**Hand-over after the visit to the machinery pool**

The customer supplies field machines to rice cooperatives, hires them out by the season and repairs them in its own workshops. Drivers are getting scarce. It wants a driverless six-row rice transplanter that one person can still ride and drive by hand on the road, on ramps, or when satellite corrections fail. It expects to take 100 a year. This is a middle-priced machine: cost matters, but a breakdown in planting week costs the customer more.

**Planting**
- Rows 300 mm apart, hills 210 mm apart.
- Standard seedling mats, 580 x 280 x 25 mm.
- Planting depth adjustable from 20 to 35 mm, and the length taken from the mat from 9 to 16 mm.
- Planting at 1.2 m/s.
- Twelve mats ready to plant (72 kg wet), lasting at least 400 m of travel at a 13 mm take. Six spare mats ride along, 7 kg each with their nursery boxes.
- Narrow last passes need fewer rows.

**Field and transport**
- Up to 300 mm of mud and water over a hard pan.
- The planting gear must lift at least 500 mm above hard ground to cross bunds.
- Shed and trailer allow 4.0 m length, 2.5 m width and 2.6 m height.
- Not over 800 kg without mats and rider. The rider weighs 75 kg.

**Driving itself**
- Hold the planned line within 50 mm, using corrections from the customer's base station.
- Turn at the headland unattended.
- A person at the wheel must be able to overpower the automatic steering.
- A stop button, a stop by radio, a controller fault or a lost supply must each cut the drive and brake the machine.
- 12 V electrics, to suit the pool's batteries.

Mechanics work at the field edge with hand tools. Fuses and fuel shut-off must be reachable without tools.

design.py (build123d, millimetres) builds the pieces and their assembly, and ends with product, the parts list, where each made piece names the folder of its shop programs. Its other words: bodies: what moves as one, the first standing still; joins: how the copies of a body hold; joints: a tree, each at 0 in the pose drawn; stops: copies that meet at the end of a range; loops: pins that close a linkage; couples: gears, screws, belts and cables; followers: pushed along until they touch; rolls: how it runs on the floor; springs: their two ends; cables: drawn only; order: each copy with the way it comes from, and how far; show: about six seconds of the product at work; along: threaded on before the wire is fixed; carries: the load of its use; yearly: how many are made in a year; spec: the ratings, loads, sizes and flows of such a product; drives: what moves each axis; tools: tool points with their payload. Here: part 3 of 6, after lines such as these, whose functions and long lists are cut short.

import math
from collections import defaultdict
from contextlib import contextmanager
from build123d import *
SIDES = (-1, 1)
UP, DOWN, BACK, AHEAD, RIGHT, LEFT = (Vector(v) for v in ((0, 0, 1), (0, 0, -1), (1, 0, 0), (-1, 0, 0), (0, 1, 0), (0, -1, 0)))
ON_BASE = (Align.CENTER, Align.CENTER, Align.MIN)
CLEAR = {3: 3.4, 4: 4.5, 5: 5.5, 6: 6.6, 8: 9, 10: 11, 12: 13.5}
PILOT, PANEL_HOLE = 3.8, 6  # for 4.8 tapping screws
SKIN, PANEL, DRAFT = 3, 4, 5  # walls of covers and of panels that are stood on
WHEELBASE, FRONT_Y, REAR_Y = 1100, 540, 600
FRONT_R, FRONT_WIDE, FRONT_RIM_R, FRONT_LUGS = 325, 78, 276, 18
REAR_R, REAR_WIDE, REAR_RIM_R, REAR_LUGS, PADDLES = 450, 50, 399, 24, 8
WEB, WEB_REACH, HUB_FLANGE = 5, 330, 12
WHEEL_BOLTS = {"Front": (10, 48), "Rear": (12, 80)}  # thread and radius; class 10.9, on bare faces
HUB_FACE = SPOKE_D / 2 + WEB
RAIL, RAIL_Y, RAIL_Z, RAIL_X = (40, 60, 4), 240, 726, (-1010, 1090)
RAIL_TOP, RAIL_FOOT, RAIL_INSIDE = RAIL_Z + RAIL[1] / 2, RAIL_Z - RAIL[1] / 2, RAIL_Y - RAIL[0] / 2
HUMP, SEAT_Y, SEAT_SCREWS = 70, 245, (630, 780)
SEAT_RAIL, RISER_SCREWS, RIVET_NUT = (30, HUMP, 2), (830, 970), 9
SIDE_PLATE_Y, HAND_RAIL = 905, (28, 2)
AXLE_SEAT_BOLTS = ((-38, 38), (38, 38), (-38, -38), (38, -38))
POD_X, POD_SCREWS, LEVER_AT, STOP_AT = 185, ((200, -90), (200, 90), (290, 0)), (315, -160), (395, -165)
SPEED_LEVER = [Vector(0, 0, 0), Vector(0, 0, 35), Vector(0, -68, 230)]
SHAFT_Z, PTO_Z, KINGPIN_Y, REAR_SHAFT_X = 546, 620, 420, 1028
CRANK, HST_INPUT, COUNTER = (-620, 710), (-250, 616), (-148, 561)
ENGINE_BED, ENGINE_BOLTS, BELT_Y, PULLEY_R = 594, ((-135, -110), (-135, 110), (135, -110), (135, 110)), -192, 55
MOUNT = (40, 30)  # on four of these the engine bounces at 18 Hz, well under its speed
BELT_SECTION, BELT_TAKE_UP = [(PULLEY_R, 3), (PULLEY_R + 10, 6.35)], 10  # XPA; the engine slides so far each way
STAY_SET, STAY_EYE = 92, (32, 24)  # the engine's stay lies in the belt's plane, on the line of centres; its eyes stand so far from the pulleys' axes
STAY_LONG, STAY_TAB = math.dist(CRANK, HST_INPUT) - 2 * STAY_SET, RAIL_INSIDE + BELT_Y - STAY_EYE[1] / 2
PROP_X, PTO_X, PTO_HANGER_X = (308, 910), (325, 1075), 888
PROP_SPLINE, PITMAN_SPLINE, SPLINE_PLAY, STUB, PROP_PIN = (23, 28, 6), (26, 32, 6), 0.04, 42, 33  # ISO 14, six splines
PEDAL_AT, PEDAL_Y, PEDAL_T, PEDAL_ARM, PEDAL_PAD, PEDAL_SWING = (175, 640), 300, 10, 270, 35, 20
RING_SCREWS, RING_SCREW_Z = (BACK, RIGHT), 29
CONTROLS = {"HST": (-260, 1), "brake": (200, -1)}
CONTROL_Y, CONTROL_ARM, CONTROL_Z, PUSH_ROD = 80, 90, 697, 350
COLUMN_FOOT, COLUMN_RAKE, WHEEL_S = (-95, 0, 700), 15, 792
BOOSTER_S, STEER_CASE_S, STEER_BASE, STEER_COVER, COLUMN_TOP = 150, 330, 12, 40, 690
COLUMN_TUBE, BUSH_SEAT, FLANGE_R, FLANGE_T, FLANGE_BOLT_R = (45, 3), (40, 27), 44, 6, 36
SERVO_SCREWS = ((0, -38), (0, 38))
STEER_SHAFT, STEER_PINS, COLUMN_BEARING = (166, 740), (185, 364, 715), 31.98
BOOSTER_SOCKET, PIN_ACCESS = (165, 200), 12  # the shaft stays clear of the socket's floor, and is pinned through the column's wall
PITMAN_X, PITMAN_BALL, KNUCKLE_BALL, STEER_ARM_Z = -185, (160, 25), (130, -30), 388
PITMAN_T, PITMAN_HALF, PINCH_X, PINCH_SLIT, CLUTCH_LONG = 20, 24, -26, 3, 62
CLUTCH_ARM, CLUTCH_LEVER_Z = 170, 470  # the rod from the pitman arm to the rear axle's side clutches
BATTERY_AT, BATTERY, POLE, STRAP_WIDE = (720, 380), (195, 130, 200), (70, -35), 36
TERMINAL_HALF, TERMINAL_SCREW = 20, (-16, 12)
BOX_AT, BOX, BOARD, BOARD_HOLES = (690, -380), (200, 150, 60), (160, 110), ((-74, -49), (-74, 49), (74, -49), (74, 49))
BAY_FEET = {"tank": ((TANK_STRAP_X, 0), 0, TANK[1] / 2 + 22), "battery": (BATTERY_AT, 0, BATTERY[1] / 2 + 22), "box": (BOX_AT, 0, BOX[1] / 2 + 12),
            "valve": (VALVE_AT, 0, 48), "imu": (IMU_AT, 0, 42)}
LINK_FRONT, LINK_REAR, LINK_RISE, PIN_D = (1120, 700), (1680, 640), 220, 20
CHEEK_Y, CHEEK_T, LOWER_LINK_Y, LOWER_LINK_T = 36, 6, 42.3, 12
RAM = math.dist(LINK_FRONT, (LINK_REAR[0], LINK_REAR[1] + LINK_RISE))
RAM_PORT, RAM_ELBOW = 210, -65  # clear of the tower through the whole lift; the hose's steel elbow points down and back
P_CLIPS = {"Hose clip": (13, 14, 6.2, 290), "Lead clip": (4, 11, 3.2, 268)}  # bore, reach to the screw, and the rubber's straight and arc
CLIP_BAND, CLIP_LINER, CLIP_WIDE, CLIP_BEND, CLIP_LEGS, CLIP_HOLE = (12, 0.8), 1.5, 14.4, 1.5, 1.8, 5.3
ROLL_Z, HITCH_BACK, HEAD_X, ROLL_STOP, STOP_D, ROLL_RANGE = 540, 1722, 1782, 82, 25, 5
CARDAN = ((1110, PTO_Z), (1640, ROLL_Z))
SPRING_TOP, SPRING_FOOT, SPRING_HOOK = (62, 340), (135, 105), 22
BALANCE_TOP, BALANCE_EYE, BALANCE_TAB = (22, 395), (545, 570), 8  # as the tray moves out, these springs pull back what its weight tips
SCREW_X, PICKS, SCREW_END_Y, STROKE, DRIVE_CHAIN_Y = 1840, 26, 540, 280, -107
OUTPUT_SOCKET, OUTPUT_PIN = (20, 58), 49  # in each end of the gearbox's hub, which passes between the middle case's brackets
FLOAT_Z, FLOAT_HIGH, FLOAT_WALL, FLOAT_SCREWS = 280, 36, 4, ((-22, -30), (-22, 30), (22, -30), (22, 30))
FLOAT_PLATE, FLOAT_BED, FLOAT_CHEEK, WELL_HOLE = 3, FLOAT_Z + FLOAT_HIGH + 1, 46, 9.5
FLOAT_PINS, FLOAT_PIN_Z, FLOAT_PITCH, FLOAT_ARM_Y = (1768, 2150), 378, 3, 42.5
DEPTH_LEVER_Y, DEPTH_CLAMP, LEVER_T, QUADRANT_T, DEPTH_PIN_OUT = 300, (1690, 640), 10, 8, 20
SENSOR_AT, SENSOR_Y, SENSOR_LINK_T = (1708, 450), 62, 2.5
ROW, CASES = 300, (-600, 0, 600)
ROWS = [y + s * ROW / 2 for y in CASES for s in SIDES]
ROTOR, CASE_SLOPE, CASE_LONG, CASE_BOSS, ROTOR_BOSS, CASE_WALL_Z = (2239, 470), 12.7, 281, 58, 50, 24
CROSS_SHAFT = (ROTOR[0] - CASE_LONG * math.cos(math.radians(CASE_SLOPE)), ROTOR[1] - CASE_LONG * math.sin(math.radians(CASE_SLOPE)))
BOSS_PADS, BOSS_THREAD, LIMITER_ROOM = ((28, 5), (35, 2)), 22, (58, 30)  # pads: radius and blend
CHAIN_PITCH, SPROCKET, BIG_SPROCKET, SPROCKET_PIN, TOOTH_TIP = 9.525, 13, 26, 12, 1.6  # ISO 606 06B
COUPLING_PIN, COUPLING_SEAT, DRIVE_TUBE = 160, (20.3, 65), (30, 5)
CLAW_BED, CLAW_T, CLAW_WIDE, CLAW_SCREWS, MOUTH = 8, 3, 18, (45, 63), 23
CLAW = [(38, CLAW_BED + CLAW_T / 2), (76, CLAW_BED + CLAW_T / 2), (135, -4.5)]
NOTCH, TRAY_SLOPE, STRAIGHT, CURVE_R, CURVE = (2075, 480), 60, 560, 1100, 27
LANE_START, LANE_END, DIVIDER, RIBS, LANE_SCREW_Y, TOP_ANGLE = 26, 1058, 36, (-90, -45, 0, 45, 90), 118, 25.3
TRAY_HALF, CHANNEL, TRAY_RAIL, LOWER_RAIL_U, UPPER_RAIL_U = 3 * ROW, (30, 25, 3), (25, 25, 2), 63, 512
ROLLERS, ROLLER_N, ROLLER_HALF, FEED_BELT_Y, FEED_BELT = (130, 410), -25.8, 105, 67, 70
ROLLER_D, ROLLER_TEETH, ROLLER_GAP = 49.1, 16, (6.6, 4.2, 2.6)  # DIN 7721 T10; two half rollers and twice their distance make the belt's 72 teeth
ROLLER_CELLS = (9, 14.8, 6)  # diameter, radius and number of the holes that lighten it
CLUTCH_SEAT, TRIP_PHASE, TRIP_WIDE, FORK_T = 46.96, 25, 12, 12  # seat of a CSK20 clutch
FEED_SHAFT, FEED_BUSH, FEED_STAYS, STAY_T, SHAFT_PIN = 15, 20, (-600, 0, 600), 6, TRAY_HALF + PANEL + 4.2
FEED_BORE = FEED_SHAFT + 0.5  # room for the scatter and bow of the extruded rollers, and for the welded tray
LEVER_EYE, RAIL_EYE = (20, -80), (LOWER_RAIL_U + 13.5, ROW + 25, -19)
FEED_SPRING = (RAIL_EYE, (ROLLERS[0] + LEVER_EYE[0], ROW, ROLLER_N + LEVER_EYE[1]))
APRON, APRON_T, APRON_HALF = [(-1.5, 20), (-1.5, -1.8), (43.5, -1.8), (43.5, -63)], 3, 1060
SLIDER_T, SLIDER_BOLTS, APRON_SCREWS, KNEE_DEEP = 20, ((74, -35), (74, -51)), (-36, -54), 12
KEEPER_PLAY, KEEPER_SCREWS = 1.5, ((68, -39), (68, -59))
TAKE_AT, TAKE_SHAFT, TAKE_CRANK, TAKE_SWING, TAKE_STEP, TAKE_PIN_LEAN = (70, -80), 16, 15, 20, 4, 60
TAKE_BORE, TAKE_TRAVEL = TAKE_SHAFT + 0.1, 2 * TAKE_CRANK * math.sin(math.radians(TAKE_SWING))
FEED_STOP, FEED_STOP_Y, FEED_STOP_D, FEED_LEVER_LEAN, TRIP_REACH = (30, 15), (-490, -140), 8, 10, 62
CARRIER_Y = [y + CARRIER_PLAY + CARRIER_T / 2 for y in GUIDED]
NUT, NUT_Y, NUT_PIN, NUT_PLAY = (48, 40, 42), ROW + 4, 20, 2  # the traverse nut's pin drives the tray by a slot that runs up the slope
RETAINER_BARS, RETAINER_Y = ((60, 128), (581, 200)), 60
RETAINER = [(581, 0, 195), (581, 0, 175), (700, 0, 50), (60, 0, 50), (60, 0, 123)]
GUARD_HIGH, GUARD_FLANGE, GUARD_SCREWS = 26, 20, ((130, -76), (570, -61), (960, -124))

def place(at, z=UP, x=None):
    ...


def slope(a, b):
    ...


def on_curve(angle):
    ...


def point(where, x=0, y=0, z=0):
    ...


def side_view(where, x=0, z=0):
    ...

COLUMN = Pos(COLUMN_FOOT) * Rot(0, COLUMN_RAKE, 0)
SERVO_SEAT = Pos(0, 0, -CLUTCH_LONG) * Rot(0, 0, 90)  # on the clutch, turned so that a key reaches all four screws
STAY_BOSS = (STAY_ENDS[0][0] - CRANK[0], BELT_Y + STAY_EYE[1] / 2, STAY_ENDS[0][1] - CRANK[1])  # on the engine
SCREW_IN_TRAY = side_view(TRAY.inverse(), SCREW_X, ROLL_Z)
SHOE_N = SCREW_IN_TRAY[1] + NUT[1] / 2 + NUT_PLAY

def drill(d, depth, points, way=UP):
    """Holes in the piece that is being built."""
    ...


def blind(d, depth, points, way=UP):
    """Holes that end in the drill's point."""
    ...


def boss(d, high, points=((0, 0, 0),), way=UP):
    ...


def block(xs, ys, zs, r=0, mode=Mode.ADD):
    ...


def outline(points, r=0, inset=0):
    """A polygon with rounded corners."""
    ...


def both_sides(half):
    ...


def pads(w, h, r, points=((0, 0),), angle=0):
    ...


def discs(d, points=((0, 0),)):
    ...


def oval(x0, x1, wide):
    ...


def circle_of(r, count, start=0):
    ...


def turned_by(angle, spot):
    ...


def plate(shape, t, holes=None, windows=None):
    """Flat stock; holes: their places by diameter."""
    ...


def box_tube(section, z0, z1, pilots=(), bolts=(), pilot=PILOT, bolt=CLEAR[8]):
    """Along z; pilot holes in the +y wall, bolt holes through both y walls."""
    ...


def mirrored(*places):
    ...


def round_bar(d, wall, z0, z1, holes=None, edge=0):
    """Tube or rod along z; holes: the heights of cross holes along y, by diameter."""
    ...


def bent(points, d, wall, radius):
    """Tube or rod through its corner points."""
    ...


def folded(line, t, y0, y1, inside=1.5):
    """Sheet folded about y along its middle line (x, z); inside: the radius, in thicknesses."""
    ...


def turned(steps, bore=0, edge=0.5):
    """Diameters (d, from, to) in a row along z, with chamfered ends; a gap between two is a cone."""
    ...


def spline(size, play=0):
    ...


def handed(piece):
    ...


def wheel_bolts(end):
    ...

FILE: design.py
def make_claw():
    tip = Pos(CLAW[2][0], 0, CLAW[2][1]) * Rot(0, -slope(*CLAW[1:]), 0)
    with BuildPart() as part:
        add(folded(CLAW, CLAW_T, *mirrored(CLAW_WIDE / 2)))
        drill(CLEAR[5], CLAW_T, [(x, 0, CLAW_BED) for x in CLAW_SCREWS])
        extrude(tip * outline(both_sides([(-45, 2.5), (-28, 2.5), (3, 8.4)]), 2), 3, both=True, mode=Mode.SUBTRACT)  # leaves two pointed tines
    return part.part


# ---------------------------------------------------------------- Tray

def make_apron():
    with BuildPart() as part:
        add(folded(APRON, APRON_T, -APRON_HALF, APRON_HALF))
        extrude(pads(48, MOUTH, 4, [(0, y) for y in ROWS]), 30, both=True, mode=Mode.SUBTRACT)
        slots = pads(CLEAR[6] + 4, CLEAR[6], 3, [(y, n) for y in mirrored(*CARRIER_Y) for n in APRON_SCREWS])
        extrude(Plane.YZ.offset(APRON[2][0]) * slots, APRON_T, both=True, mode=Mode.SUBTRACT)
    return part.part


def lane_section(inset):
    """All that lies under the lane's face: ribs, and half a divider at each side. Mats are 280 wide."""
    half = [(ROW / 2 + 20, -300), (ROW / 2 + 20, DIVIDER), (ROW / 2 - 7, DIVIDER), (ROW / 2 - 10, SKIN)]
    ribs = [(y + dy, SKIN + dz) for y in RIBS[::-1] for dy, dz in ((10, 0), (4, 4), (-4, 4), (-10, 0))]
    with BuildSketch() as section:
        add(outline(half + ribs + [(-y, z) for y, z in half[::-1]]))
        fillet(section.vertices().filter_by(lambda v: abs(v.X) > ROW / 2 - 9 or abs(v.X) < ROW / 2 - 11), 7)
        fillet(section.vertices().filter_by(lambda v: abs(abs(v.X) - ROW / 2 + 10) < 0.01), 3)
        if inset:
            offset(amount=-inset)
    return Plane.YZ * section.sketch


def lane_form(inset=0):
    with BuildPart() as form:
        extrude(lane_section(inset), STRAIGHT)
        revolve(Pos(STRAIGHT, 0, 0) * lane_section(inset), Axis((STRAIGHT, 0, -CURVE_R), RIGHT), 45)
        block((LANE_START - 10, LANE_END + 10), mirrored(ROW / 2 + 10), (-150, 50), mode=Mode.INTERSECT)
    return form.part


def belt_windows():
    return pads(ROLLERS[1] - ROLLERS[0] + 54, FEED_BELT + 0.6, 4.5, [(sum(ROLLERS) / 2, y) for y in mirrored(FEED_BELT_Y)])


def lane_screws():
    return [at * Pos(0, y, SKIN) for at in (Pos(LOWER_RAIL_U, 0), on_curve(TOP_ANGLE)) for y in mirrored(LANE_SCREW_Y)]


def make_lane():
    with BuildPart() as part:
        add(lane_form())
        add(lane_form(SKIN), mode=Mode.SUBTRACT)
        block((LANE_START, LANE_END), mirrored(ROW / 2 - 0.5), (-140, 50), mode=Mode.INTERSECT)
        extrude(belt_windows(), 10, both=True, mode=Mode.SUBTRACT)
        with Locations(*lane_screws()):
            Cylinder(PANEL_HOLE / 2, 10, mode=Mode.SUBTRACT)
    return part.part


def make_lane_extension():
    slots = pads(85, 30, 8, [(92, 54 * k) for k in range(-2, 3)])
    return plate(pads(170, 276, 14, [(70, 0)]), 5, {PANEL_HOLE: [(0, y) for y in mirrored(LANE_SCREW_Y)]}, slots)


def lane_pilots():
    return [y + d for y in ROWS for d in mirrored(LANE_SCREW_Y)]


def make_upper_slide_rail():
    w, h, wall = CHANNEL
    with BuildPart() as part:
        block(mirrored(w / 2), (0, h), mirrored(TRAY_HALF))
        block(mirrored(w / 2 - wall), (wall, h), mirrored(TRAY_HALF), mode=Mode.SUBTRACT)
    return part.part


def make_lower_slide_rail():
    with BuildPart() as part:
        add(make_upper_slide_rail())
        drill(PILOT, CHANNEL[2], [(0, 0, z) for z in lane_pilots()], RIGHT)
        drill(3, CHANNEL[0], [(CHANNEL[0] / 2, -RAIL_EYE[2], RAIL_EYE[1])], AHEAD)
    return part.part


def make_tray_rail():
    return box_tube(TRAY_RAIL, -TRAY_HALF, TRAY_HALF, lane_pilots())


def tray_side_outline(inset=0, flange=0):
    start, top = LOWER_RAIL_U - CHANNEL[0] / 2 - 1, 48
    with BuildSketch() as sketch:
        with BuildLine():
            Polyline((STRAIGHT, top), (start, top), (start, flange - 100))
            ThreePointArc((start, flange - 100), (STRAIGHT, flange - 72), side_view(on_curve(CURVE + 1), 0, flange - 36))
            Line(side_view(on_curve(CURVE + 1), 0, flange - 36), side_view(on_curve(CURVE + 1), 0, top))
            ThreePointArc(*[side_view(on_curve(a), 0, top) for a in (CURVE + 1, CURVE / 2, 0)])
        make_face()
        fillet(sketch.vertices().filter_by(lambda v: abs(v.X - STRAIGHT) > 1), 24)
        if inset:
            offset(amount=-inset)
    return sketch.sketch


def make_tray_side():
    with BuildSketch() as shape:
        add(tray_side_outline())
        for u, n in RETAINER_BARS:  # ears for the retainer
            add(pads(24, n + 12, 11, [(u, (n + 12) / 2)]))
    return plate(shape.sketch, PANEL, {FEED_BUSH: [(u, ROLLER_N) for u in ROLLERS], CLEAR[6]: RETAINER_BARS, PILOT: GUARD_SCREWS + KEEPER_SCREWS})


def tray_guard_form(inset=0):
    with BuildPart() as form:
        bed = SKIN - inset
        extrude(Pos(0, 0, bed) * tray_side_outline(4 + 0.9 * inset, GUARD_FLANGE), GUARD_HIGH - SKIN, dir=UP, taper=DRAFT)
        fillet(form.edges().group_by(Axis.Z)[-1], 14 - inset)
        block((20, 1130), (-190, 75), (-12, bed))
        fillet(max(form.faces(), key=lambda f: len(f.inner_wires())).inner_wires()[0].edges(), 2 + inset)
    return form.part


def make_right_tray_guard():
    with BuildPart() as part:
        add(tray_guard_form())
        add(tray_guard_form(SKIN), mode=Mode.SUBTRACT)
        extrude(tray_side_outline(), GUARD_HIGH + 1, dir=UP, mode=Mode.INTERSECT)
        drill(PANEL_HOLE, SKIN, GUARD_SCREWS)
    return part.part


def make_left_tray_guard():
    return handed(make_right_tray_guard())


def make_tray_fork():
    """It ties both slide rails to the shoe; its lug bears the upper feed shaft."""
    u, foot, rail = SCREW_IN_TRAY[0], SHOE_N + FORK_T, LOWER_RAIL_U + CHANNEL[0] / 2
    lug = [(ROLLERS[1] + d, n) for d, n in ((-34, -50), (-20, -3), (20, -3), (34, -50))]
    shape = outline([(rail, -3), (100, -3), (104, -50), *lug, (460, -50), (480, -CHANNEL[0]), (UPPER_RAIL_U, -CHANNEL[0]), (UPPER_RAIL_U, -62),
                     (u + 42, foot), (u - 42, foot), (96, -100), (90, -40), (rail, -CHANNEL[1])], 2)
    return plate(shape, FORK_T, {FEED_BUSH: [(ROLLERS[1], ROLLER_N)]})


def make_tray_shoe():
    return plate(pads(72, NUT[2] + 2 * FORK_T, 6), FORK_T, windows=oval(*mirrored(TAKE_TRAVEL / 2 + 3), NUT_PIN + 0.2))


def roller_teeth():
    """The corners of a toothed roller's section."""
    mouth, floor, deep = ROLLER_GAP
    r = ROLLER_D / 2
    gap = both_sides([(math.sqrt(r ** 2 - mouth ** 2 / 4), -mouth / 2), (r - deep, -floor / 2)])
    return [tuple(point(Rot(0, 0, 360 * k / ROLLER_TEETH), *corner))[:2] for k in range(ROLLER_TEETH) for corner in gap]


def roller_cells():
    return circle_of(*ROLLER_CELLS[1:])


def make_feed_roller():
    with BuildPart() as part:
        extrude(outline(roller_teeth()), ROLLER_HALF, both=True)
        drill(FEED_BORE, 2 * ROLLER_HALF, [(0, 0, -ROLLER_HALF)])
        drill(ROLLER_CELLS[0], 2 * ROLLER_HALF, [(x, y, -ROLLER_HALF) for x, y in roller_cells()])
        drill(4, ROLLER_D, [(0, ROLLER_D / 2, 0)], LEFT)
    return part.part


CLUTCH_HUB = ([(20.02, -7, 7), (24, 7, 24)], FEED_SHAFT + 0.1)
HUB_PIN = 17
FEED_BEARING = ([(FEED_BUSH + 0.09, -8, 0), (26, 0, 2)], FEED_BORE)


def make_feed_bush():
    return turned(*FEED_BEARING)


def make_feed_shaft():
    return round_bar(FEED_SHAFT, 0, *mirrored(SHAFT_PIN + 6), {4: [*ROWS, HUB_PIN - ROW, *mirrored(SHAFT_PIN)]})


def make_clutch_hub():
    with BuildPart() as part:
        add(turned(*CLUTCH_HUB))
        drill(4, 24, [(0, 12, HUB_PIN)], LEFT)
    return part.part


def make_feed_stay():
    rail, end = LOWER_RAIL_U + CHANNEL[0] / 2, ROLLERS[1] + 20
    shape = outline([(rail, -3), (end, -3), (end, -44), (rail + 32, -44), (rail + 14, -24), (rail, -24)], 2)
    return plate(shape, STAY_T, {FEED_BUSH: [(u, ROLLER_N) for u in ROLLERS]})


def make_balance_tab():
    return plate(outline(both_sides([(UPPER_RAIL_U - CHANNEL[1] + 2 - BALANCE_EYE[0], 30), (12, 10)]), 4), BALANCE_TAB, {8: [(0, 0)]})


def feed_stop_at():
    return Vector(TAKE_AT) + Vector(turned_by(-FEED_STOP[1], (0, FEED_STOP[0])))


def make_feed_lever():  # its heel falls back against the feed stop
    heel = feed_stop_at().X + FEED_STOP_D / 2 - ROLLERS[0]
    with BuildSketch() as shape:
        Circle(30)
        add(outline([(heel, -14), (heel, -39), *[turned_by(FEED_LEVER_LEAN, p) for p in ((0, -42), (0, -122), (10, -114), (24, -16))], (0, 8)], 3))
    return plate(shape.sketch, 6, {CLUTCH_SEAT: [(0, 0)], 3: [LEVER_EYE]})


def make_feed_spring():
    return ring(6, 8, math.dist(*FEED_SPRING) - 2 * SPRING_HOOK)


def make_retainer_bar():
    with BuildPart() as part:
        add(round_bar(10, 0, -TRAY_HALF, TRAY_HALF))
        for s in SIDES:
            blind(5, 17, [(0, 0, s * TRAY_HALF)], DOWN * s)
            drill(6, 15, [(0, 0, s * TRAY_HALF)], DOWN * s)
    return part.part


def make_retainer_rod():
    return bent(RETAINER, 5, 0, 12)


def make_controller_board():
    return plate(pads(*BOARD, 3), 1.6, {3.2: BOARD_HOLES})


# ---------------------------------------------------------------- Bought drive units; gears are drawn as pitch wheels

def make_engine():
    """About its crankshaft."""
    bed = ENGINE_BED - CRANK[1]
    with BuildPart() as part:
        block((-150, 150), (-125, 125), (bed, bed + 12))
        block((-115, 115), (-140, 120), (bed + 6, 90), 25)
        boss(215, 70, [(0, 115, 10)], RIGHT)  # fan shroud and alternator
        boss(70, 30, [(0, -135, 0)], LEFT)
        for lean in mirrored(40):  # finned cylinders with rocker covers
            with Locations(Rot(0, lean, 0)):
                Cylinder(45, 215, align=ON_BASE)
                with Locations(*[(0, 0, z) for z in range(125, 205, 15)]):
                    Box(120, 140, 5)
            extrude(Rot(0, lean, 0) * Pos(0, 0, 210) * pads(96, 120, 20), 32, taper=10)
        boss(50, 130, [(0, 0, 85)])  # carburettor and air cleaner
        block((-85, 85), (-110, 110), (215, 285), 20)
        boss(70, 130, [(140, -20, -10)], RIGHT)  # starter
        boss(100, 300, [(-235, -150, -70)], RIGHT)  # silencer
        boss(34, 130, [(-100, 0, -50)], AHEAD)
        boss(36, 60, [STAY_BOSS], RIGHT)
        drill(10, 25, [STAY_BOSS], RIGHT)
        drill(25.1, 150, [(0, -165, 0)], RIGHT)
        drill(10, 12, [(x, y, bed) for x, y in ENGINE_BOLTS])
    return part.part


def shaft(steps, pins=(), socket=None, splined=None):
    """A unit's shaft along z, with cross holes for pins, a 20 mm socket (from, to) and a spline (size, from, to)."""
    with BuildPart() as part:
        add(turned(steps, edge=0))
        if socket:
            drill(20, socket[1] - socket[0], [(0, 0, socket[0])])
        if splined:
            extrude(Pos(0, 0, splined[1]) * spline(splined[0], SPLINE_PLAY), splined[2] - splined[1])
        if pins:
            drill(6, 60, [(0, 30, z) for z in pins], LEFT)
    return part.part


def end_tapped(piece, thread, z, way):
    with BuildPart() as part:
        add(piece)
        drill(thread, 3 * thread, [(0, 0, z)], way)
    return part.part


def make_crankshaft():
    return shaft([(25, 15.5, 166), (20, 166, 12 - BELT_Y)], [-BELT_Y - 18])

def make_pulley():
    with BuildPart() as part:
        groove = [(r, -z) for r, z in BELT_SECTION[::-1]] + BELT_SECTION
        revolve(Plane.XZ * outline([(10, -25), (18, -25), (18, -10), (groove[0][0], -10), *groove, (groove[0][0], 10), (10, 10)]), Axis.Z)
        drill(6, 40, [(0, 20, -18)], LEFT)
    return part.part


def make_v_belt():
    span = math.dist(CRANK, HST_INPUT)
    with BuildPart() as part:
        section = Plane.YZ * outline(both_sides(BELT_SECTION))
        sweep(section, oval(0, span, 2 * PULLEY_R).wire())
    return part.part


def make_engine_stay():
    """Its barrel, turned, pushes the engine from the transaxle and tensions the belt; the engine's mounts take none of the pull."""
    eyes, (d, wide) = [(x, 0, -STAY_EYE[1] / 2) for x in (0, STAY_LONG)], STAY_EYE
    with BuildPart() as part:
        boss(d, wide, eyes)
        boss(12, STAY_LONG, way=BACK)
        extrude(Plane.YZ.offset(STAY_LONG / 2) * hexagon(22), 55, both=True)
        extrude(Plane.YZ.offset(STAY_LONG / 2) * hexagon(18), 61, both=True)  # lock nuts
        drill(10.2, wide, eyes)
    return part.part


def axle_pads():
    top = RAIL_FOOT - 6 - SHAFT_Z
    for y in mirrored(RAIL_Y):
        block((-24, 24), (y - 30, y + 30), (0, top - 10))
        block((-52, 52), (y - 52, y + 52), (top - 20, top))
        drill(10, 20, [(a, y + b, top) for a, b in AXLE_SEAT_BOLTS], DOWN)


def make_transaxle():
    """HST, main gearbox, front axle and steering gear with its booster; about the axle shaft."""
    column, pedal = Pos(0, 0, -SHAFT_Z) * COLUMN, Vector(PEDAL_AT[0], 110, PEDAL_AT[1] - SHAFT_Z)
    with BuildPart() as part:
        block((-320, 300), (-115, 115), (-130, 135), 22)
        block((-320, -180), (100, 205), (0, 130), 10)  # HST with its gear pump
        for x in range(-120, 260, 70):
            block((x, x + 8), (-123, 123), (-105, -50))
        boss(76, 2 * KINGPIN_Y, [(0, -KINGPIN_Y, 0)], RIGHT)
        boss(46, PEDAL_Y - 115, [pedal], RIGHT)
        boss(100, 130, [(0, y, -75) for y in mirrored(KINGPIN_Y)])
        axle_pads()
        with Locations(column * Pos(0, 0, -35)):
            Cylinder(45, BOOSTER_S + 35, align=ON_BASE)
        with Locations(column * Pos(0, 45, 110)):
            Box(60, 30, 36)  # the booster's ports
        block((-312, 285), (-105, 105), (-120, 127), 14, Mode.SUBTRACT)
        drill(25.1, 260, [(0, -130, 0)], RIGHT)
        for s in SIDES:
            drill(64, KINGPIN_Y - 125, [(0, s * 125, 0)], RIGHT * s)
            drill(84, 100, [(0, s * KINGPIN_Y, -55)])
            drill(60.1, 20, [(0, s * KINGPIN_Y, -75)])
        drill(20.1, 20, [(x, -120, z - SHAFT_Z) for x, z in (HST_INPUT, COUNTER)], RIGHT)
        drill(30.1, 20, [(282, 0, 0)], BACK)
        drill(20.1, 20, [(282, 0, PTO_Z - SHAFT_Z)], BACK)
        drill(30.1, PEDAL_Y - 115, [pedal + RIGHT * 5], RIGHT)
        drill(36.1, 12, [(PITMAN_X, 0, -131)])
        drill(16.1, 12, [(PITMAN_X, 0, 125), *[(x, s * CONTROL_Y, 125) for x, s in CONTROLS.values()]])
        drill(5, 8, [(PITMAN_X, y, 127) for y in mirrored(28)])
        with Locations(column * Pos(0, 0, -40)):
            Cylinder(8.05, BOOSTER_S + 40, align=ON_BASE, mode=Mode.SUBTRACT)
        with Locations(*[column * Pos(x, y, BOOSTER_S) for x, y in circle_of(FLANGE_BOLT_R, 3)]):
            Cylinder(3, 30, mode=Mode.SUBTRACT)
    return part.part


def make_hst_input_shaft():
    return shaft([(40, 70, 104), (20, 104, 12 - BELT_Y)], [-BELT_Y - 18])


def make_countershaft():
    return shaft([(80, 40, 70), (190, 70, 104), (20, 104, 115)])


def make_front_axle_shaft():
    return shaft([(60, -398, -384), (25, -384, 40), (216, 40, 65), (25, 65, 384), (60, 384, 398)])


def make_gearbox_output():
    return shaft([(78, 75, 105), (30, 105, 250), (90, 250, 284), (30, 284, PROP_X[0])], [PROP_X[0] + PROP_PIN], splined=(PROP_SPLINE, PROP_X[0], PROP_X[0] + STUB))


def make_pto_output():
    return shaft([(57, 250, 284), (20, 284, 302), (36, 302, PTO_X[0] + 32)], [PTO_X[0] + 18], (PTO_X[0], PTO_X[0] + 32))


def make_kingpin_shaft():
    return shaft([(26, 35, 63.5), (20, 63.5, 172.2), (68, 172.2, 190)])


def make_right_knuckle():
    """About the kingpin, at the height of the wheel's axis."""
    x, y = KNUCKLE_BALL
    with BuildPart() as part:
        add(Rot(-90, 0, 0) * turned([(150, -42, 50), (70, 50, 88)], edge=8))
        add(turned([(76, 55, 145.8), (60, 145.8, 166.2), (76, 166.2, 172)], edge=0))
        extrude(Pos(0, 0, STEER_ARM_Z - FRONT_R) * Rot(0, 0, slope((0, 0), KNUCKLE_BALL)) * oval(0, math.hypot(x, y), 34), 14)
        drill(130, 70, [(0, -30, 0)], RIGHT)
        drill(30.1, 130, [(0, -38, 0)], RIGHT)
        drill(20.1, 130, [(0, 0, 50)])
        drill(12, 14, [(x, y, STEER_ARM_Z - FRONT_R)])
    return part.part


def make_left_knuckle():
    return handed(make_right_knuckle())


def wheel_hub(end, steps, face):
    d, r = WHEEL_BOLTS[end]
    with BuildPart() as part:
        add(turned([*steps, (2 * r + 3 * d, face - HUB_FLANGE, face), (40, face, face + WEB)], edge=0))
        drill(d, HUB_FLANGE, [(x, y, face) for x, y in wheel_bolts(end)], DOWN)
    return part.part


def make_front_hub():
    face = FRONT_Y - KINGPIN_Y - HUB_FACE
    return wheel_hub("Front", [(30, -37, 14), (120, 14, 39.5), (30, 39.5, face - HUB_FLANGE)], face)


def make_booster_shaft():
    return shaft([(16, -45, BOOSTER_S + 0.5), (32, BOOSTER_S + 0.5, BOOSTER_SOCKET[1])], STEER_PINS[:1], BOOSTER_SOCKET)


def make_pitman_shaft():
    return end_tapped(shaft([(36, PITMAN_T, 266), (140, 266, 284.5), (16, 284.5, 292.5)], splined=(PITMAN_SPLINE, 0.3, PITMAN_T)), 10, 0.3, UP)


def make_pedal_shaft():
    return end_tapped(shaft([(30, 116 - PEDAL_Y, -4.5), (36, -4.5, 0)], splined=(PROP_SPLINE, 0, PEDAL_T - 0.3)), 10, PEDAL_T - 0.3, DOWN)


def make_control_shaft():
    with BuildPart() as part:
        add(turned([(24, -31, -24.2), (16, -24.2, -15.8), (24, -15.8, 0)], edge=0))
        extrude(pads(12, 12, 1.5), 5.8)
    return end_tapped(part.part, 6, 5.8, DOWN)


def make_rear_axle():
    """About its cross shaft; a spur pair at each end drops to the wheel."""
    hub = (WHEELBASE - REAR_SHAFT_X, REAR_R - SHAFT_Z)
    with BuildPart() as part:
        boss(70, 880, [(0, -440, 0)], RIGHT)
        boss(104, 140, [(0, -70, 0)], RIGHT)
        boss(66, 112, way=AHEAD)
        boss(44, 62, way=DOWN)
        axle_pads()
        for s in SIDES:
            boss(90, 70, [(0, s * 430, 0)], RIGHT * s)
            boss(216, 70, [(hub[0], s * 430, hub[1])], RIGHT * s)
            boss(76, 68, [(hub[0], s * 500, hub[1])], RIGHT * s)
            drill(60, 42, [(0, s * 444, 0)], RIGHT * s)
            drill(198, 42, [(hub[0], s * 444, hub[1])], RIGHT * s)
            drill(35.1, 135, [(hub[0], s * 434, hub[1])], RIGHT * s)
        drill(25.1, 900, [(0, -450, 0)], RIGHT)
        drill(90, 110, [(0, -55, 0)], RIGHT)
        drill(44, 50, [(0, 0, 0)], AHEAD)
        drill(30.1, 112, [(0, 0, 0)], AHEAD)
        drill(20.1, 62, [(0, 0, 0)], DOWN)
    return part.part


def make_rear_pinion():
    neck = REAR_SHAFT_X - PROP_X[1]
    return shaft([(40, 20, 49.5), (30, 49.5, neck)], [neck + PROP_PIN], splined=(PROP_SPLINE, neck, neck + STUB))


def make_side_clutch_lever():
    """Past 20 degrees either way, its cam frees the inner wheel of the turn."""
    with BuildPart() as part:
        extrude(Rot(0, 0, -90) * oval(0, CLUTCH_ARM, 32), 13)
        boss(20, SHAFT_Z - CLUTCH_LEVER_Z - 30)
        drill(12, 13, [(0, -CLUTCH_ARM)])
    return part.part


def make_rear_cross_shaft():
    return shaft([(49, -485, -444.5), (25, -444.5, 21), (76, 21, 40), (25, 40, 444.5), (49, 444.5, 485)])


def make_rear_hub():
    face = REAR_Y - HUB_FACE
    return wheel_hub("Rear", [(35, 435, 444.5), (189, 444.5, 485.5), (35, 485.5, face - HUB_FLANGE)], face)


def make_propeller_shaft():
    """Two joints in gaiters, a sliding spline between them, and splined hubs that pins only keep on; it runs straight, and is drawn as one piece."""
    a, b = PROP_X
    with BuildPart() as part:
        add(turned([(46, a, a + 45), (66, a + 45, a + 105), (42, a + 105, b - 200), (32, b - 200, b - 105), (66, b - 105, b - 45), (46, b - 45, b)], edge=1))
        for z, way in ((a, UP), (b, DOWN)):
            extrude(Pos(0, 0, z) * spline(PROP_SPLINE), STUB + 2, dir=way, mode=Mode.SUBTRACT)
            drill(6, 46, [Vector(0, 23, z) + way * PROP_PIN], LEFT)
    return part.part


def make_pto_shaft():
    return round_bar(20, 0, *PTO_X, {6: [PTO_X[0] + 18, CARDAN[0][0] - 54]}, 1)


def make_pto_bearing_housing():
    with BuildPart() as part:
        extrude(oval(-45, 45, 23), 11)
        boss(60, 25)
        drill(30.1, 25, [(0, 0)])
        drill(12, 11, [(-45, 0), (45, 0)])
    return part.part


def make_pto_bearing_ring():
    with BuildPart() as part:
        add(turned([(30, 2, 33)], 20.02))
        for way in RING_SCREWS:
            drill(5, 15, [UP * RING_SCREW_Z], way)
    return part.part


def yoke():
    """About the middle of its cross; the pin runs along y, the hub toward +z."""
    with BuildPart() as part:
        extrude(Plane.XZ * Rot(0, 0, 90) * oval(0, 31, 20), 23, both=True)
        block((-12, 12), (-16, 16), (-12, 31), mode=Mode.SUBTRACT)
        boss(32, 33, [(0, 0, 32)])
        drill(10.1, 46, [(0, 23, 0)], LEFT)
    return part.part


def make_cardan_yoke():
    with BuildPart() as part:
        add(yoke())
        drill(20, 30, [(0, 0, 35)])
        drill(6, 32, [(16, 0, 54)], AHEAD)
    return part.part


def make_cardan_cross():
    with BuildPart() as part:
        Box(18, 18, 14)
        for way in (BACK, AHEAD, LEFT, RIGHT):
            boss(10, 15, [way * 8], way)
            boss(13, 7.9, [way * 8], way)
    return part.part


def make_cardan_tube():
    with BuildPart() as part:
        add(yoke())
        boss(30, 300, [(0, 0, 60)])
        block((-8.05, 8.05), (-8.05, 8.05), (70, 360), mode=Mode.SUBTRACT)
    return part.part


def make_cardan_bar():
    with BuildPart() as part:
        add(yoke())
        block((-8, 8), (-8, 8), (60, 400))
    return part.part


def make_ram_barrel():
    with BuildPart() as part:
        boss(38, 2 * CHEEK_Y - 1, [(0, 0.5 - CHEEK_Y, 0)], RIGHT)
        add(turned([(28, 10, 90), (50, 90, 420)], edge=2))
        block((-46, -22), (-11, 11), (95, RAM_PORT + 12))  # G1/4 port on the right, sensor plug on the left, socket for the float sensor behind
        drill(40, 290, [(0, 0, 100)])
        drill(25.1, 45, [(0, 0, 375)])
        drill(PIN_D + 0.1, 80, [(0, -40, 0)], RIGHT)
    return part.part


def make_ram_rod():
    with BuildPart() as part:
        add(turned([(39.9, 224, 244), (25, 244, RAM - 12)], edge=0))
        boss(36, 61, [(0, -30.5, RAM)], RIGHT)
        drill(PIN_D + 0.1, 80, [(0, -40, RAM)], RIGHT)
    return part.part


def make_planter_gearbox():
    with BuildPart() as part:
        block((-50, -35), (-50, 50), (-50, 50), 4)
        block((-45, 50), (-42, 42), (-45, 45), 4)
        block((-36, 36), (-36, 36), (-32, 32), mode=Mode.SUBTRACT)
        drill(32.1, 100, [(0, -50, 0)], RIGHT)
        drill(20.1, 20, [(-50, 0, 0)], BACK)
        drill(8, 13.5, [(-50, y, z) for y, z in circle_of(54, 4, 45)], BACK)
    return part.part


def make_planter_input():
    reach = SCREW_X - CARDAN[1][0]
    return shaft([(47.4, 24, 35.5), (20, 35.5, reach - 36)], [reach - 54])


def make_planter_output():
    floor, end = OUTPUT_SOCKET
    with BuildPart() as part:
        add(shaft([(32, -end, 24), (47.4, 24, 35.5), (32, 35.5, end)], mirrored(OUTPUT_PIN), OUTPUT_SOCKET))
        drill(20, end - floor, [(0, 0, -end)])
    return part.part


def make_traverse_screw():
    """Its crossed, self-reversing groove is not drawn."""
    low, high = NUT_Y - STROKE / 2, NUT_Y + NUT[2] + STROKE / 2
    return shaft([(20, OUTPUT_SOCKET[0], low - 12), (30, low - 12, low), (24, low, high), (30, high, SCREW_END_Y - 0.5), (19.95, SCREW_END_Y - 0.5, SCREW_END_Y + 16)], [OUTPUT_PIN])


def make_traverse_nut():
    with BuildPart() as part:
        extrude(pads(*NUT[:2], 4), NUT[2])
        add(place((0, NUT[1] / 2, NUT[2] / 2), RIGHT) * turned([(NUT_PIN, -2, NUT_PLAY + FORK_T + 1)], edge=1))
        drill(24.1, NUT[2], [(0, 0)])
    return part.part


def pitch_radius(teeth):
    return CHAIN_PITCH * teeth / math.tau


def sprocket(teeth):
    r = pitch_radius(teeth)
    with BuildPart() as part:
        with BuildSketch():
            Circle(r + TOOTH_TIP)
            with PolarLocations(r + 0.3, teeth):
                Circle(3.4, mode=Mode.SUBTRACT)
        extrude(amount=2.6, both=True)
        Cylinder(14, 12)
        boss(28, 18)
        drill(6, 30, [(0, 15, SPROCKET_PIN)], LEFT)
        Cylinder(10, 40, mode=Mode.SUBTRACT)
    return part.part


def make_sprocket():
    return sprocket(SPROCKET)


def make_large_sprocket():
    return sprocket(BIG_SPROCKET)


def make_torque_limiter():
    """It lets go when a claw meets a stone, and takes up again in one position only, so that the rotors keep their time."""
    d, deep = LIMITER_ROOM[0] - 3, LIMITER_ROOM[1] - 2
    with BuildPart() as part:
        add(sprocket(SPROCKET))
        add(turned([(d, -deep, -7), (28, -7, 0)], 20))
    return part.part


def chain_loop(span, r0, r1):
    lean = math.asin((r0 - r1) / span)
    with BuildSketch() as sketch:
        with BuildLine():
            a, b = ((x + r * math.sin(lean), r * math.cos(lean)) for x, r in ((0, r0), (span, r1)))
            Line((a[0], -a[1]), (b[0], -b[1]))
            ThreePointArc((b[0], -b[1]), (span + r1, 0), b)
            Line(b, a)
            ThreePointArc(a, (-r0, 0), (a[0], -a[1]))
        make_face()
    return sketch.sketch


def chain(span, teeth):
    """The room that the links take."""
    r0, r1 = pitch_radius(SPROCKET), pitch_radius(teeth)
    with BuildPart() as part:
        for grow, half, mode in ((4.1, 5.5, Mode.ADD), (-3.6, 5.5, Mode.SUBTRACT), (TOOTH_TIP + 0.05, 2.9, Mode.SUBTRACT)):
            extrude(chain_loop(span, r0 + grow, r1 + grow), half, both=True, mode=mode)
    return part.part


def make_planting_chain():
    return chain(CASE_LONG, SPROCKET)


def make_drive_chain():
    return chain(math.dist((SCREW_X, ROLL_Z), CROSS_SHAFT), BIG_SPROCKET)


def make_feed_belt():
    """Its teeth are not drawn."""
    span = ROLLERS[1] - ROLLERS[0]
    with BuildPart() as part:
        with BuildSketch():
            add(oval(0, span, ROLLER_D + 6))
            with Locations(*[(x, 0) for x in range(0, span + 1, 28)]):
                Rectangle(5, ROLLER_D + 16)
            add(oval(0, span, ROLLER_D), mode=Mode.SUBTRACT)
        extrude(amount=FEED_BELT / 2, both=True)
    return part.part


# ---------------------------------------------------------------- Bought electrics and fittings

def make_steering_servo():
    with BuildPart() as part:
        extrude(Rot(0, 0, 90) * oval(-18, 18, 58), -8)
        add(turned([(56, -75, -8), (39.95, -8, 4)], edge=0))
        extrude(Pos(0, 0, -75) * pads(60, 60, 6), -120)
        drill(20.1, 44, [(0, 0, -40)])
        drill(41, 20, [(0, 0, -40)])
        drill(CLEAR[6], 8, SERVO_SCREWS, DOWN)
    return part.part


def servo_key():
    """The servo's shaft, with its flat."""
    return discs(14) - pads(10, 20, 1, [(10.5, 0)])


def make_servo_shaft():
    with BuildPart() as part:
        add(turned([(40, -39.8, -20.2), (20, -20.2, 4)], edge=0))
        extrude(servo_key(), 30)
    return part.part


def make_steering_clutch():
    with BuildPart() as part:
        extrude(Rot(0, 0, 90) * oval(-18, 18, 58), -8)
        extrude(SERVO_SEAT * Rot(0, 0, 90) * oval(-18, 18, 58), 10)
        add(turned([(64, -CLUTCH_LONG, -8), (39.95, -8, 4)], edge=0))
        drill(40, 34, [(0, 0, -CLUTCH_LONG)])
        drill(20.1, CLUTCH_LONG, [(0, 0, 4)], DOWN)
        drill(CLEAR[6], 8, SERVO_SCREWS, DOWN)
        drill(6, 10, [point(SERVO_SEAT, *at) for at in SERVO_SCREWS])
    return part.part


def make_clutch_shaft():
    with BuildPart() as part:
        add(shaft([(38, 5 - CLUTCH_LONG, -28.2), (20, -28.2, STEER_BASE + 28)], [STEER_PINS[1] - STEER_CASE_S]))
        extrude(SERVO_SEAT * servo_key(), 31, mode=Mode.SUBTRACT)
    return part.part


def make_push_rod_case():
    with BuildPart() as part:
        Cylinder(10, 24)
        block((-30, 0), (-8, 8), (-10, 10))
        block((-70, -28), (-20, 20), (-15, 40), 5)
        boss(28, 200, [(-65, 0, 0)], AHEAD)
        boss(26, 85, [(-65, 0, 25)], AHEAD)
        drill(18.1, 190, [(-75, 0, 0)], AHEAD)
        drill(8.1, 24, [(0, 0, -12)])
    return part.part


def make_brake_rod_case():
    with BuildPart() as part:
        add(make_push_rod_case())
        boss(30, 28, [(-69, 0, 25)], AHEAD)  # the clutch between motor and screw
    return part.part


def make_push_rod():
    with BuildPart() as part:
        Cylinder(10, 24)
        boss(18, 225, way=BACK)
        drill(8.1, 24, [(0, 0, -12)])
    return part.part


def footed(size, reach, hole=PANEL_HOLE):
    """A sealed box on a foot with two holes."""
    with BuildPart() as part:
        extrude(pads(*size[:2], 6), size[2])
        fillet(part.edges().group_by(Axis.Z)[-1], 3)
        extrude(pads(22, 2 * reach + 16, 6), 4)
        drill(hole, 4, [(0, -reach), (0, reach)])
    return part.part


def make_angle_sensor():
    return footed((38, 38, 24), 28, CLEAR[5])


def make_float_sensor():
    with BuildPart() as part:
        add(make_angle_sensor())
        drill(10.1, 16, [(0, 0)])
    return part.part


def make_sensor_arm():
    reach, link = FLOAT_PINS[0] - SENSOR_AT[0], FLOAT_CHEEK + FLOAT_PLATE - SENSOR_Y - 6
    with BuildPart() as part:
        extrude(Pos(0, 0, link + SENSOR_LINK_T + 0.2) * oval(0, reach, 16), 4)
        boss(10, 10 - link, [(0, 0, link + 5)])
        boss(8, 10, [(reach, 0, link - 6)])
        drill(3, 8, [(reach - 4, 0, link - 1.6)], BACK)
    return part.part


def make_attitude_sensor():
    return footed((64, 60, 36), BAY_FEET["imu"][2])


def make_lift_valve():
    with BuildPart() as part:
        add(footed((70, 70, 80), BAY_FEET["valve"][2]))
        boss(40, 170, [(-85, 0, 52)], BACK)  # coils
    return part.part


def make_battery():
    with BuildPart() as part:
        block(mirrored(BATTERY[0] / 2), mirrored(BATTERY[1] / 2), (0, BATTERY[2]), 5)
        boss(17, 18, [(x, POLE[1], BATTERY[2]) for x in mirrored(POLE[0])])
        extrude(Pos(0, 0, BATTERY[2]) * pads(66, 50, 4, [(x, 20) for x in mirrored(51.2)]), 6)  # cell covers
    return part.part


def box_corners():
    return [(x, y) for x in mirrored(BOX[0] / 2 - 8) for y in mirrored(BOX[1] / 2 - 8)]


GLANDS = (-60, -20, 20, 60)


def make_controller_box():
    with BuildPart() as part:
        extrude(pads(*BOX[:2], 8), BOX[2])
        extrude(pads(30, BOX[1] + 44, 6), 4)
        extrude(Pos(0, 0, 3) * pads(BOX[0] - 6, BOX[1] - 6, 5), BOX[2], mode=Mode.SUBTRACT)
        boss(13, BOX[2], box_corners())
        boss(7, 12, BOARD_HOLES)
        boss(26, 20, [(x, BOX[1] / 2 - 1, 40) for x in GLANDS], RIGHT)
        drill(16, 26, [(x, BOX[1] / 2 - 5, 40) for x in GLANDS], RIGHT)
        drill(3, 9, [(x, y, 12) for x, y in BOARD_HOLES], DOWN)
        drill(5, 14, [(x, y, BOX[2]) for x, y in box_corners()], DOWN)
        drill(PANEL_HOLE, 4, [(0, y) for y in mirrored(BAY_FEET["box"][2])])
    return part.part


def make_controller_lid():
    return plate(pads(*BOX[:2], 8), 4, {CLEAR[5]: box_corners()})


def make_antenna():
    with BuildPart() as part:
        with BuildSketch(Plane.XZ):
            with BuildLine():
                Polyline((0, 62), (0, 0), (24, 0), (30, 18), (78, 26), (78, 36))
                Spline((78, 36), (55, 54), (0, 62), tangents=((-0.3, 1), (-1, 0)))
            make_face()
        revolve(axis=Axis.Z)
        boss(12, 42, [(0, 0, 11)], BACK)  # TNC socket
        drill(15.875, 22, [(0, 0)])  # 5/8-11 UNC
    return part.part


def mount_arm(to):
    """A ball arm from a foot that is bolted to the rack's leg; the foot lies on y = 0."""
    boss(30, 26, way=LEFT)
    boss(20, (Vector(to) - LEFT * 34).length, [LEFT * 34], Vector(to) - LEFT * 34)
    with Locations(LEFT * 36):
        Sphere(17)
    drill(8, 18, [(0, 0, 0)], LEFT)


SCREEN_AT, TERMINAL_AT = place((10, -110, 0), (0.5, -0.85, 0.15), (0.85, 0.5, 0)), place((205, 10, -25), (-0.9, -0.25, 0.2), (0.25, -0.9, 0))


def display(at, w, h):
    with BuildPart() as part:
        extrude(at * pads(w, h, 12), 30)
        extrude(at * Pos(0, 0, 28) * pads(w - 36, h - 32, 2), 2, mode=Mode.SUBTRACT)
        mount_arm(point(at, z=8))
    return part.part


def make_screen():
    return display(SCREEN_AT, 270, 165)


def make_screen_glass():
    return plate(pads(231, 130, 2), 1.5)


def make_terminal():
    return display(TERMINAL_AT, 220, 160)


def make_receiver():
    with BuildPart() as part:
        block((-55, 55), (-85, -40), (-45, 45), 6)
        boss(30, 45, way=LEFT)
        drill(8, 18, [(0, 0, 0)], LEFT)
        drill(8, 8, [(x, -62, 45) for x in (-36, 0, 36)], DOWN)
        boss(16, 22, [(x, -62, -44) for x in (-36, 0, 36)], DOWN)
    return part.part


def make_whip_aerial():
    return turned([(8, -7, 0), (13, 0, 40), (9, 40, 200)], edge=1)


def make_work_lamp():
    with BuildPart() as part:
        block((-75, 10), (-55, 55), (-125, -25), 22)
        boss(28, 35, way=DOWN)
        drill(8, 23, [(0, 0)], DOWN)
    return part.part


def make_headlamp():
    with BuildPart() as part:
        extrude(pads(180, 80, 30), 24, taper=15)
        fillet(part.edges().group_by(Axis.Z)[-1], 8)
        drill(5, 12, [(x, 0) for x in mirrored(60)])
    return part.part


def make_instrument_pod():
    with BuildPart() as part:
        extrude(Plane.XZ * outline([(30, 0), (325, 0), (300, 45), (215, 112), (150, 105)]), 125, both=True)
        fillet([e for e in part.edges() if e.center().Z > 1], 28)
        drill(5, 12, POD_SCREWS)
    return part.part


def make_lever_base():
    with BuildPart() as part:
        extrude(pads(84, 46, 16), 38, taper=8)
        block((-22, 22), (-6.1, 6.1), (8, 40), mode=Mode.SUBTRACT)
        drill(8.1, 28, [(0, -14, 24)], RIGHT)
        drill(5, 12, [(x, 0) for x in mirrored(30)])
    return part.part


def make_speed_lever():
    with BuildPart() as part:
        add(Rot(90, 0, 0) * turned([(8, -13, -6), (24, -6, 6), (8, 6, 13)], edge=0))
        add(bent(SPEED_LEVER, 11, 0, 20))
    return part.part


def make_lever_knob():
    with BuildPart() as part:
        loft([Pos(0, 0, z) * pads(w, h, 11) for z, w, h in ((0, 26, 26), (35, 36, 30), (70, 66, 40))])
        fillet(part.edges().group_by(Axis.Z)[-1], 6)
        drill(10.6, 25, [(0, 0)])
    return part.part


def make_stop_button():
    return turned([(22, -45, 0), (30, 0, 14), (20, 14, 22), (40, 22, 36)], edge=2)


def make_stop_nut():
    return turned([(30, 0, 6)], 22)


def make_steering_wheel():
    hub = COLUMN_TOP + 5 - WHEEL_S
    with BuildPart() as part:
        revolve(Rot(0, 0, 60) * (Plane.XZ * pads(28, 30, 13, [(185, 0)])), Axis.Z)
        add(turned([(44, hub, hub + 36), (130, hub + 36, -22)], edge=6))
        for x, y in circle_of(1, 3):
            boss(20, 141, [(50 * x, 50 * y, -42)], (135 * x, 135 * y, 42))
        drill(20, STEER_SHAFT[1] - COLUMN_TOP - 5, [(0, 0, hub)])
        drill(6, 44, [(0, 22, STEER_PINS[2] - WHEEL_S)], LEFT)
    return part.part


def make_seat():
    """About the middle of its four screws."""
    half = (SEAT_SCREWS[1] - SEAT_SCREWS[0]) / 2
    lean, corners = Pos(12, 0, 20) * Rot(0, 8, 0), [(-218, 0), (218, 0), (206, 170), (162, 315), (-162, 315), (-206, 170)]
    with BuildPart() as back:
        extrude(lean * (Plane.YZ * outline(corners, 55)), 62)
        fillet([e for f in back.faces().sort_by(SortBy.AREA)[-2:] for e in f.edges()], 24)
        panel = outline([(-170, 85), (170, 85), (132, 272), (-132, 272)], 30)  # pressed into the shell
        extrude(lean * (Plane.YZ.offset(62) * panel), -8, taper=45, mode=Mode.SUBTRACT)
    with BuildPart() as part:
        block((-310, 80), (-215, 215), (3, 90), 34)
        add(back.part)
        block((-200, 70), (-170, 170), (1, 12))
        for y in mirrored(190):  # bolsters
            block((-230, 75), (y - 32, y + 32), (40, 125), 28)
        for x in mirrored(half):
            block((x - 16, x + 16), mirrored(SEAT_Y + 16), (0, 5))
            drill(7, 5, [(x, y) for y in mirrored(SEAT_Y)])
    return part.part


def make_fuel_cap():
    with BuildPart() as part:
        add(turned([(66, -18, 8)], edge=3))
        drill(48, 18, [(0, 0)], DOWN)
    return part.part


def make_tank_bushing():
    return turned([(14.5, -7, -PANEL), (13.8, -PANEL, 0), (20, 0, 3)], 8.5, 0)


def make_fuel_cock():
    with BuildPart() as part:
        add(turned([(9, -22, 3), (18, 3, 22), (7, 22, 38)]))
        block((-3, 3), (0, 20), (5, 28), 1)
        drill(4, 60, [(0, 0, -22)])
    return part.part


def battery_terminal(long, side):
    """A slit clamp for the post; its screw comes from that side."""
    x, z = TERMINAL_SCREW
    with BuildPart() as part:
        block((x - 10, long + 20), mirrored(TERMINAL_HALF), (1, 21), 2)
        drill(17, 21, [(0, 0)])
        block((x - 10, 0), (-1, 1), (0, 21), mode=Mode.SUBTRACT)
        drill(CLEAR[6], TERMINAL_HALF, [(x, 0, z)], RIGHT * side)
        drill(6, TERMINAL_HALF, [(x, 0, z)], LEFT * side)
    return part.part


def make_fuse_terminal():
    return battery_terminal(45, 1)

def make_master_switch():
    with BuildPart() as part:
        add(battery_terminal(50, -1))
        boss(18, 6, [(70, 0, 11)], BACK)
        block((76, 88), (-18, 18), (7, 15), 2)
    return part.part


def seedlings(long, bare):
    """A mat of soil with its rice; the retainer rods part the leaves."""
    tufts = [extrude(outline(circle_of(17.5, 5)), high, taper=4) for high in range(105, 150, 9)]
    with BuildPart() as part:
        block((0, long), (-137, 137), (0, 22))
        add([Pos(x, y, 22) * Rot(0, 0, 25 * (i + 2 * j)) * tufts[(3 * i + 2 * j) % 5]
             for i, x in enumerate(range(bare + 20, long - 15, 38)) for j, y in enumerate((-119, -83, -36, 0, 36, 83, 119))])
    return part.part


def make_seedling_mat():
    return seedlings(580, 42)


def make_long_mat():
    """A fresh mat, butted against the rest of the last one."""
    mats = make_seedling_mat(), Pos(-LANE_START - 2, 0, -SKIN - 4) * on_curve(6.5) * Pos(-90, 0, SKIN + 4) * seedlings(190, 30)
    with BuildPart() as part:
        add(mats)
    return part.part


# ---------------------------------------------------------------- Standard parts

HEXAGON = {6: (10, 4, 5.2), 8: (13, 5.3, 6.8), 10: (16, 6.4, 8.4), 12: (18, 7.5, 10.8), 15.875: (23.8, 10, 14)}  # across flats, head, nut
CAP_HEAD = {3: (5.5, 2.5), 5: (8.5, 4), 6: (10, 5), 8: (13, 6)}


def hexagon(flats):
    return outline(circle_of(flats / math.sqrt(3), 6))


def bolt(d, long):
    with BuildPart() as part:
        extrude(hexagon(HEXAGON[d][0]), HEXAGON[d][1])
        boss(d, long, way=DOWN)
    return part.part


def nut(d):
    return plate(hexagon(HEXAGON[d][0]), HEXAGON[d][2], {d: [(0, 0)]})


def lock_nut(d):
    with BuildPart() as part:
        add(nut(d))
        add(Pos(0, 0, HEXAGON[d][2]) * ring(d, HEXAGON[d][0] - 1.5, 0.3 * d))
    return part.part


def cap_screw(d, long):
    with BuildPart() as part:
        add(turned([(d, -long, 0), (CAP_HEAD[d][0], 0, d)], edge=0))
        extrude(Pos(0, 0, d) * hexagon(CAP_HEAD[d][1]), -d / 2, mode=Mode.SUBTRACT)
    return part.part


def tapping_screw(d, long):
    with BuildPart() as part:
        revolve(Plane.XZ * outline([(0, -long), (0.5, -long), (d / 2, 0.8 * d - long), (d / 2, 0), (0.95 * d, 0), (0.95 * d, 0.48 * d), (0.63 * d, 0.8 * d), (0, 0.8 * d)]), Axis.Z)
    return part.part


def make_set_screw():
    with BuildPart() as part:
        add(turned([(5, -5, 0)]))
        extrude(hexagon(2.5), -2, mode=Mode.SUBTRACT)
    return part.part


def shoulder_screw(steps, key):
    with BuildPart() as part:
        add(turned(steps, edge=0))
        extrude(Pos(0, 0, steps[-1][2]) * hexagon(key), -3, mode=Mode.SUBTRACT)
    return part.part


def make_shoulder_screw():
    return shoulder_screw([(6, -9, 0), (8, 0, 25), (13, 25, 30.5)], 4)


def make_guide_screw():
    return shoulder_screw([(8, -11, 0), (10, 0, 16), (16, 16, 23)], 5)


def make_feed_clutch_inner():  # its row of balls is drawn as a rib
    return turned([(28, 0, 5), (33, 5, 9), (28, 9, 14)], 20, 0)


def make_feed_clutch_outer():
    with BuildPart() as part:
        add(ring(28, 47, 14))
        drill(33.1, 4.1, [(0, 0, 4.95)])
    return part.part


PLUNGER_THREAD, PLUNGER_TRAVEL = 20, 6


def make_plunger_body():
    with BuildPart() as part:
        boss(12, PLUNGER_THREAD)
        extrude(Pos(0, 0, PLUNGER_THREAD) * hexagon(14), 7)
        drill(6.06, PLUNGER_THREAD + 7, [(0, 0)])
    return part.part


def make_plunger_pin():
    knob = PLUNGER_THREAD + 7.1
    return turned([(6, -PLUNGER_TRAVEL, knob), (15, knob, knob + 8), (25, knob + 14, knob + 20), (16, knob + 23, knob + 24)])


def make_clutch_pin():
    grip = DRIVE_TUBE[0]
    with BuildPart() as part:
        add(turned([(5.95, -grip - 7, 0), (10, 0, 2), (18, 2, 15), (6, 15, 18.5)]))
        with Locations(*[(x, 0, -grip - 1.1) for x in mirrored(2.4)]):
            Sphere(1.1)
    return part.part


def make_depth_pin():
    return turned([(7.95, -DEPTH_PIN_OUT, 0), (18, 0, 6), (12, 9, 14), (22, 18, 22)])


def make_eye_bolt():
    with BuildPart() as part:
        boss(14, 7, [(0, -3.5, 0)], RIGHT)
        boss(6, 55)
        drill(6, 7, [(0, -3.5, 0)], RIGHT)
    return part.part


def ring(bore, outside, long):
    """Bushes, bearing rings, seals, washers and coil springs."""
    return turned([(outside, 0, long)], bore, 0)


def spring_pin(d, long):
    return turned([(d, -long / 2, long / 2)], 0.6 * d, 0)


def make_rod_end_body():
    with BuildPart() as part:
        boss(30, 12, [(0, -6, 0)], RIGHT)
        boss(17.5, 37, [(0, 0, -50)])
        extrude(Pos(0, 0, -50) * hexagon(19), 6.5)
        drill(12, 22, [(0, 0, -50)])
        Sphere(11.15, mode=Mode.SUBTRACT)
    return part.part


def make_rod_end_ball():
    with BuildPart() as part:
        Sphere(11.11)
        Box(24, 16, 24, mode=Mode.INTERSECT)
        drill(12, 16, [(0, -8, 0)], RIGHT)
    return part.part


def make_arm_cap():
    with BuildPart() as part:
        add(turned([(12.9, -5, 0), (15, 0, 2)], edge=1))
        drill(8, 5, [(0, 0)], DOWN)
    return part.part


def make_tube_plug():
    return turned([(24.6, -12, 0), (HAND_RAIL[0], 0, 4)], edge=1)


def make_well_nut():  # its screw swells it further behind the wall
    return turned([(WELL_HOLE, -14, -8), (WELL_HOLE + 0.8, -8, -FLOAT_WALL), (WELL_HOLE + 0.4, -FLOAT_WALL, 0), (13, 0, 1)], 5, 0)


def make_clevis_pin():
    groove = 2 * (FLOAT_CHEEK + FLOAT_PLATE) + 2.8
    return turned([(18, -4, 0), (9.95, 0, groove), (9.6, groove, groove + 1.1), (9.95, groove + 1.1, 105)])


def dowel(d, long):
    return turned([(d, 0, long)], edge=0.1 * d)


def make_engine_mount():
    with BuildPart() as part:
        add(turned([(10, -11, 0), (MOUNT[0], 0, MOUNT[1])]))
        drill(10, 11, [(0, 0, MOUNT[1])], DOWN)
    return part.part


def make_rivet_nut():  # as set
    return turned([(RIVET_NUT, -14, 0)], 6, 0)


def wings(hub, high, span, top, t):
    boss(hub, high)
    extrude(Plane.XZ * outline([(-hub / 2, 0.3 * high), (hub / 2, 0.3 * high), (span / 2, 0.9 * top), (span / 3, top), (hub / 3, high), (-hub / 3, high),
                                (-span / 3, top), (-span / 2, 0.9 * top)]), t / 2, both=True)


def make_wing_screw():
    with BuildPart() as part:
        wings(12, 8, 32, 16, 2.5)
        boss(6, 16, way=DOWN)
    return part.part


def make_lid_screw():
    with BuildPart() as part:
        wings(11, 6.5, 26, 13, 2.5)
        boss(5, 12, way=DOWN)
    return part.part


def make_wing_nut():
    with BuildPart() as part:
        wings(19, 13, 50, 26, 4)
        drill(10, 26, [(0, 0)])
    return part.part


def make_filler_grommet():
    return turned([(60.4, -PANEL - 2, 0), (72, 0, 3)], 49.6, 0)


def make_column_plug():
    return turned([(PIN_ACCESS + 0.5, -5, 0), (16, 0, 3)])


def clip_axis(kind):
    """How high a P-clip holds its cable, which runs along y."""
    return P_CLIPS[kind][0] / 2 + CLIP_LINER + CLIP_BAND[1]


def clip_band(kind):
    (wide, t), reach, high = CLIP_BAND, P_CLIPS[kind][1], clip_axis(kind)
    r, bend, upper, end = high - t / 2, CLIP_BEND + t / 2, CLIP_LEGS - t / 2, reach + wide / 2
    fall = math.degrees(math.asin((high - upper - bend) / (r + bend)))
    knee = (r + bend) * math.cos(math.radians(fall))
    with BuildPart() as part:
        with BuildLine(Plane.XZ) as path:
            Line((end, t / 2), (0, t / 2))
            CenterArc((0, high), r, -90, -270 - fall)
            CenterArc((knee, upper + bend), bend, 180 - fall, 90 + fall)
            Line((knee, upper), (end, upper))
        with BuildSketch(Plane((end, 0, t / 2), x_dir=RIGHT, z_dir=AHEAD)):
            Rectangle(wide, t)
        sweep(path=path.line)
        drill(CLIP_HOLE, CLIP_LEGS, [(reach, 0)])
        fillet(part.edges().filter_by(Axis.Z).group_by(Axis.X)[-1], 0.4 * wide)
    return part.part


def clip_liner(kind):
    (wide, t), (_, _, straight, arc) = CLIP_BAND, P_CLIPS[kind]
    with BuildPart() as part:
        with BuildSketch(Plane.YZ) as channel:  # it grips the band's edges
            with Locations((0, CLIP_LINER / 2)):
                Rectangle(CLIP_WIDE, CLIP_LINER + 2 * t)
            with Locations((0, t / 2)):
                Rectangle(wide + 0.1, t + 0.1, mode=Mode.SUBTRACT)
            with Locations((0, -0.5)):
                Rectangle(wide - 4, 1.2, mode=Mode.SUBTRACT)
        extrude(amount=straight)
        revolve(channel.sketch, Axis((0, 0, clip_axis(kind)), RIGHT), arc)
        split(bisect_by=Plane.XY)  # the screw presses the lips flat
    return part.part
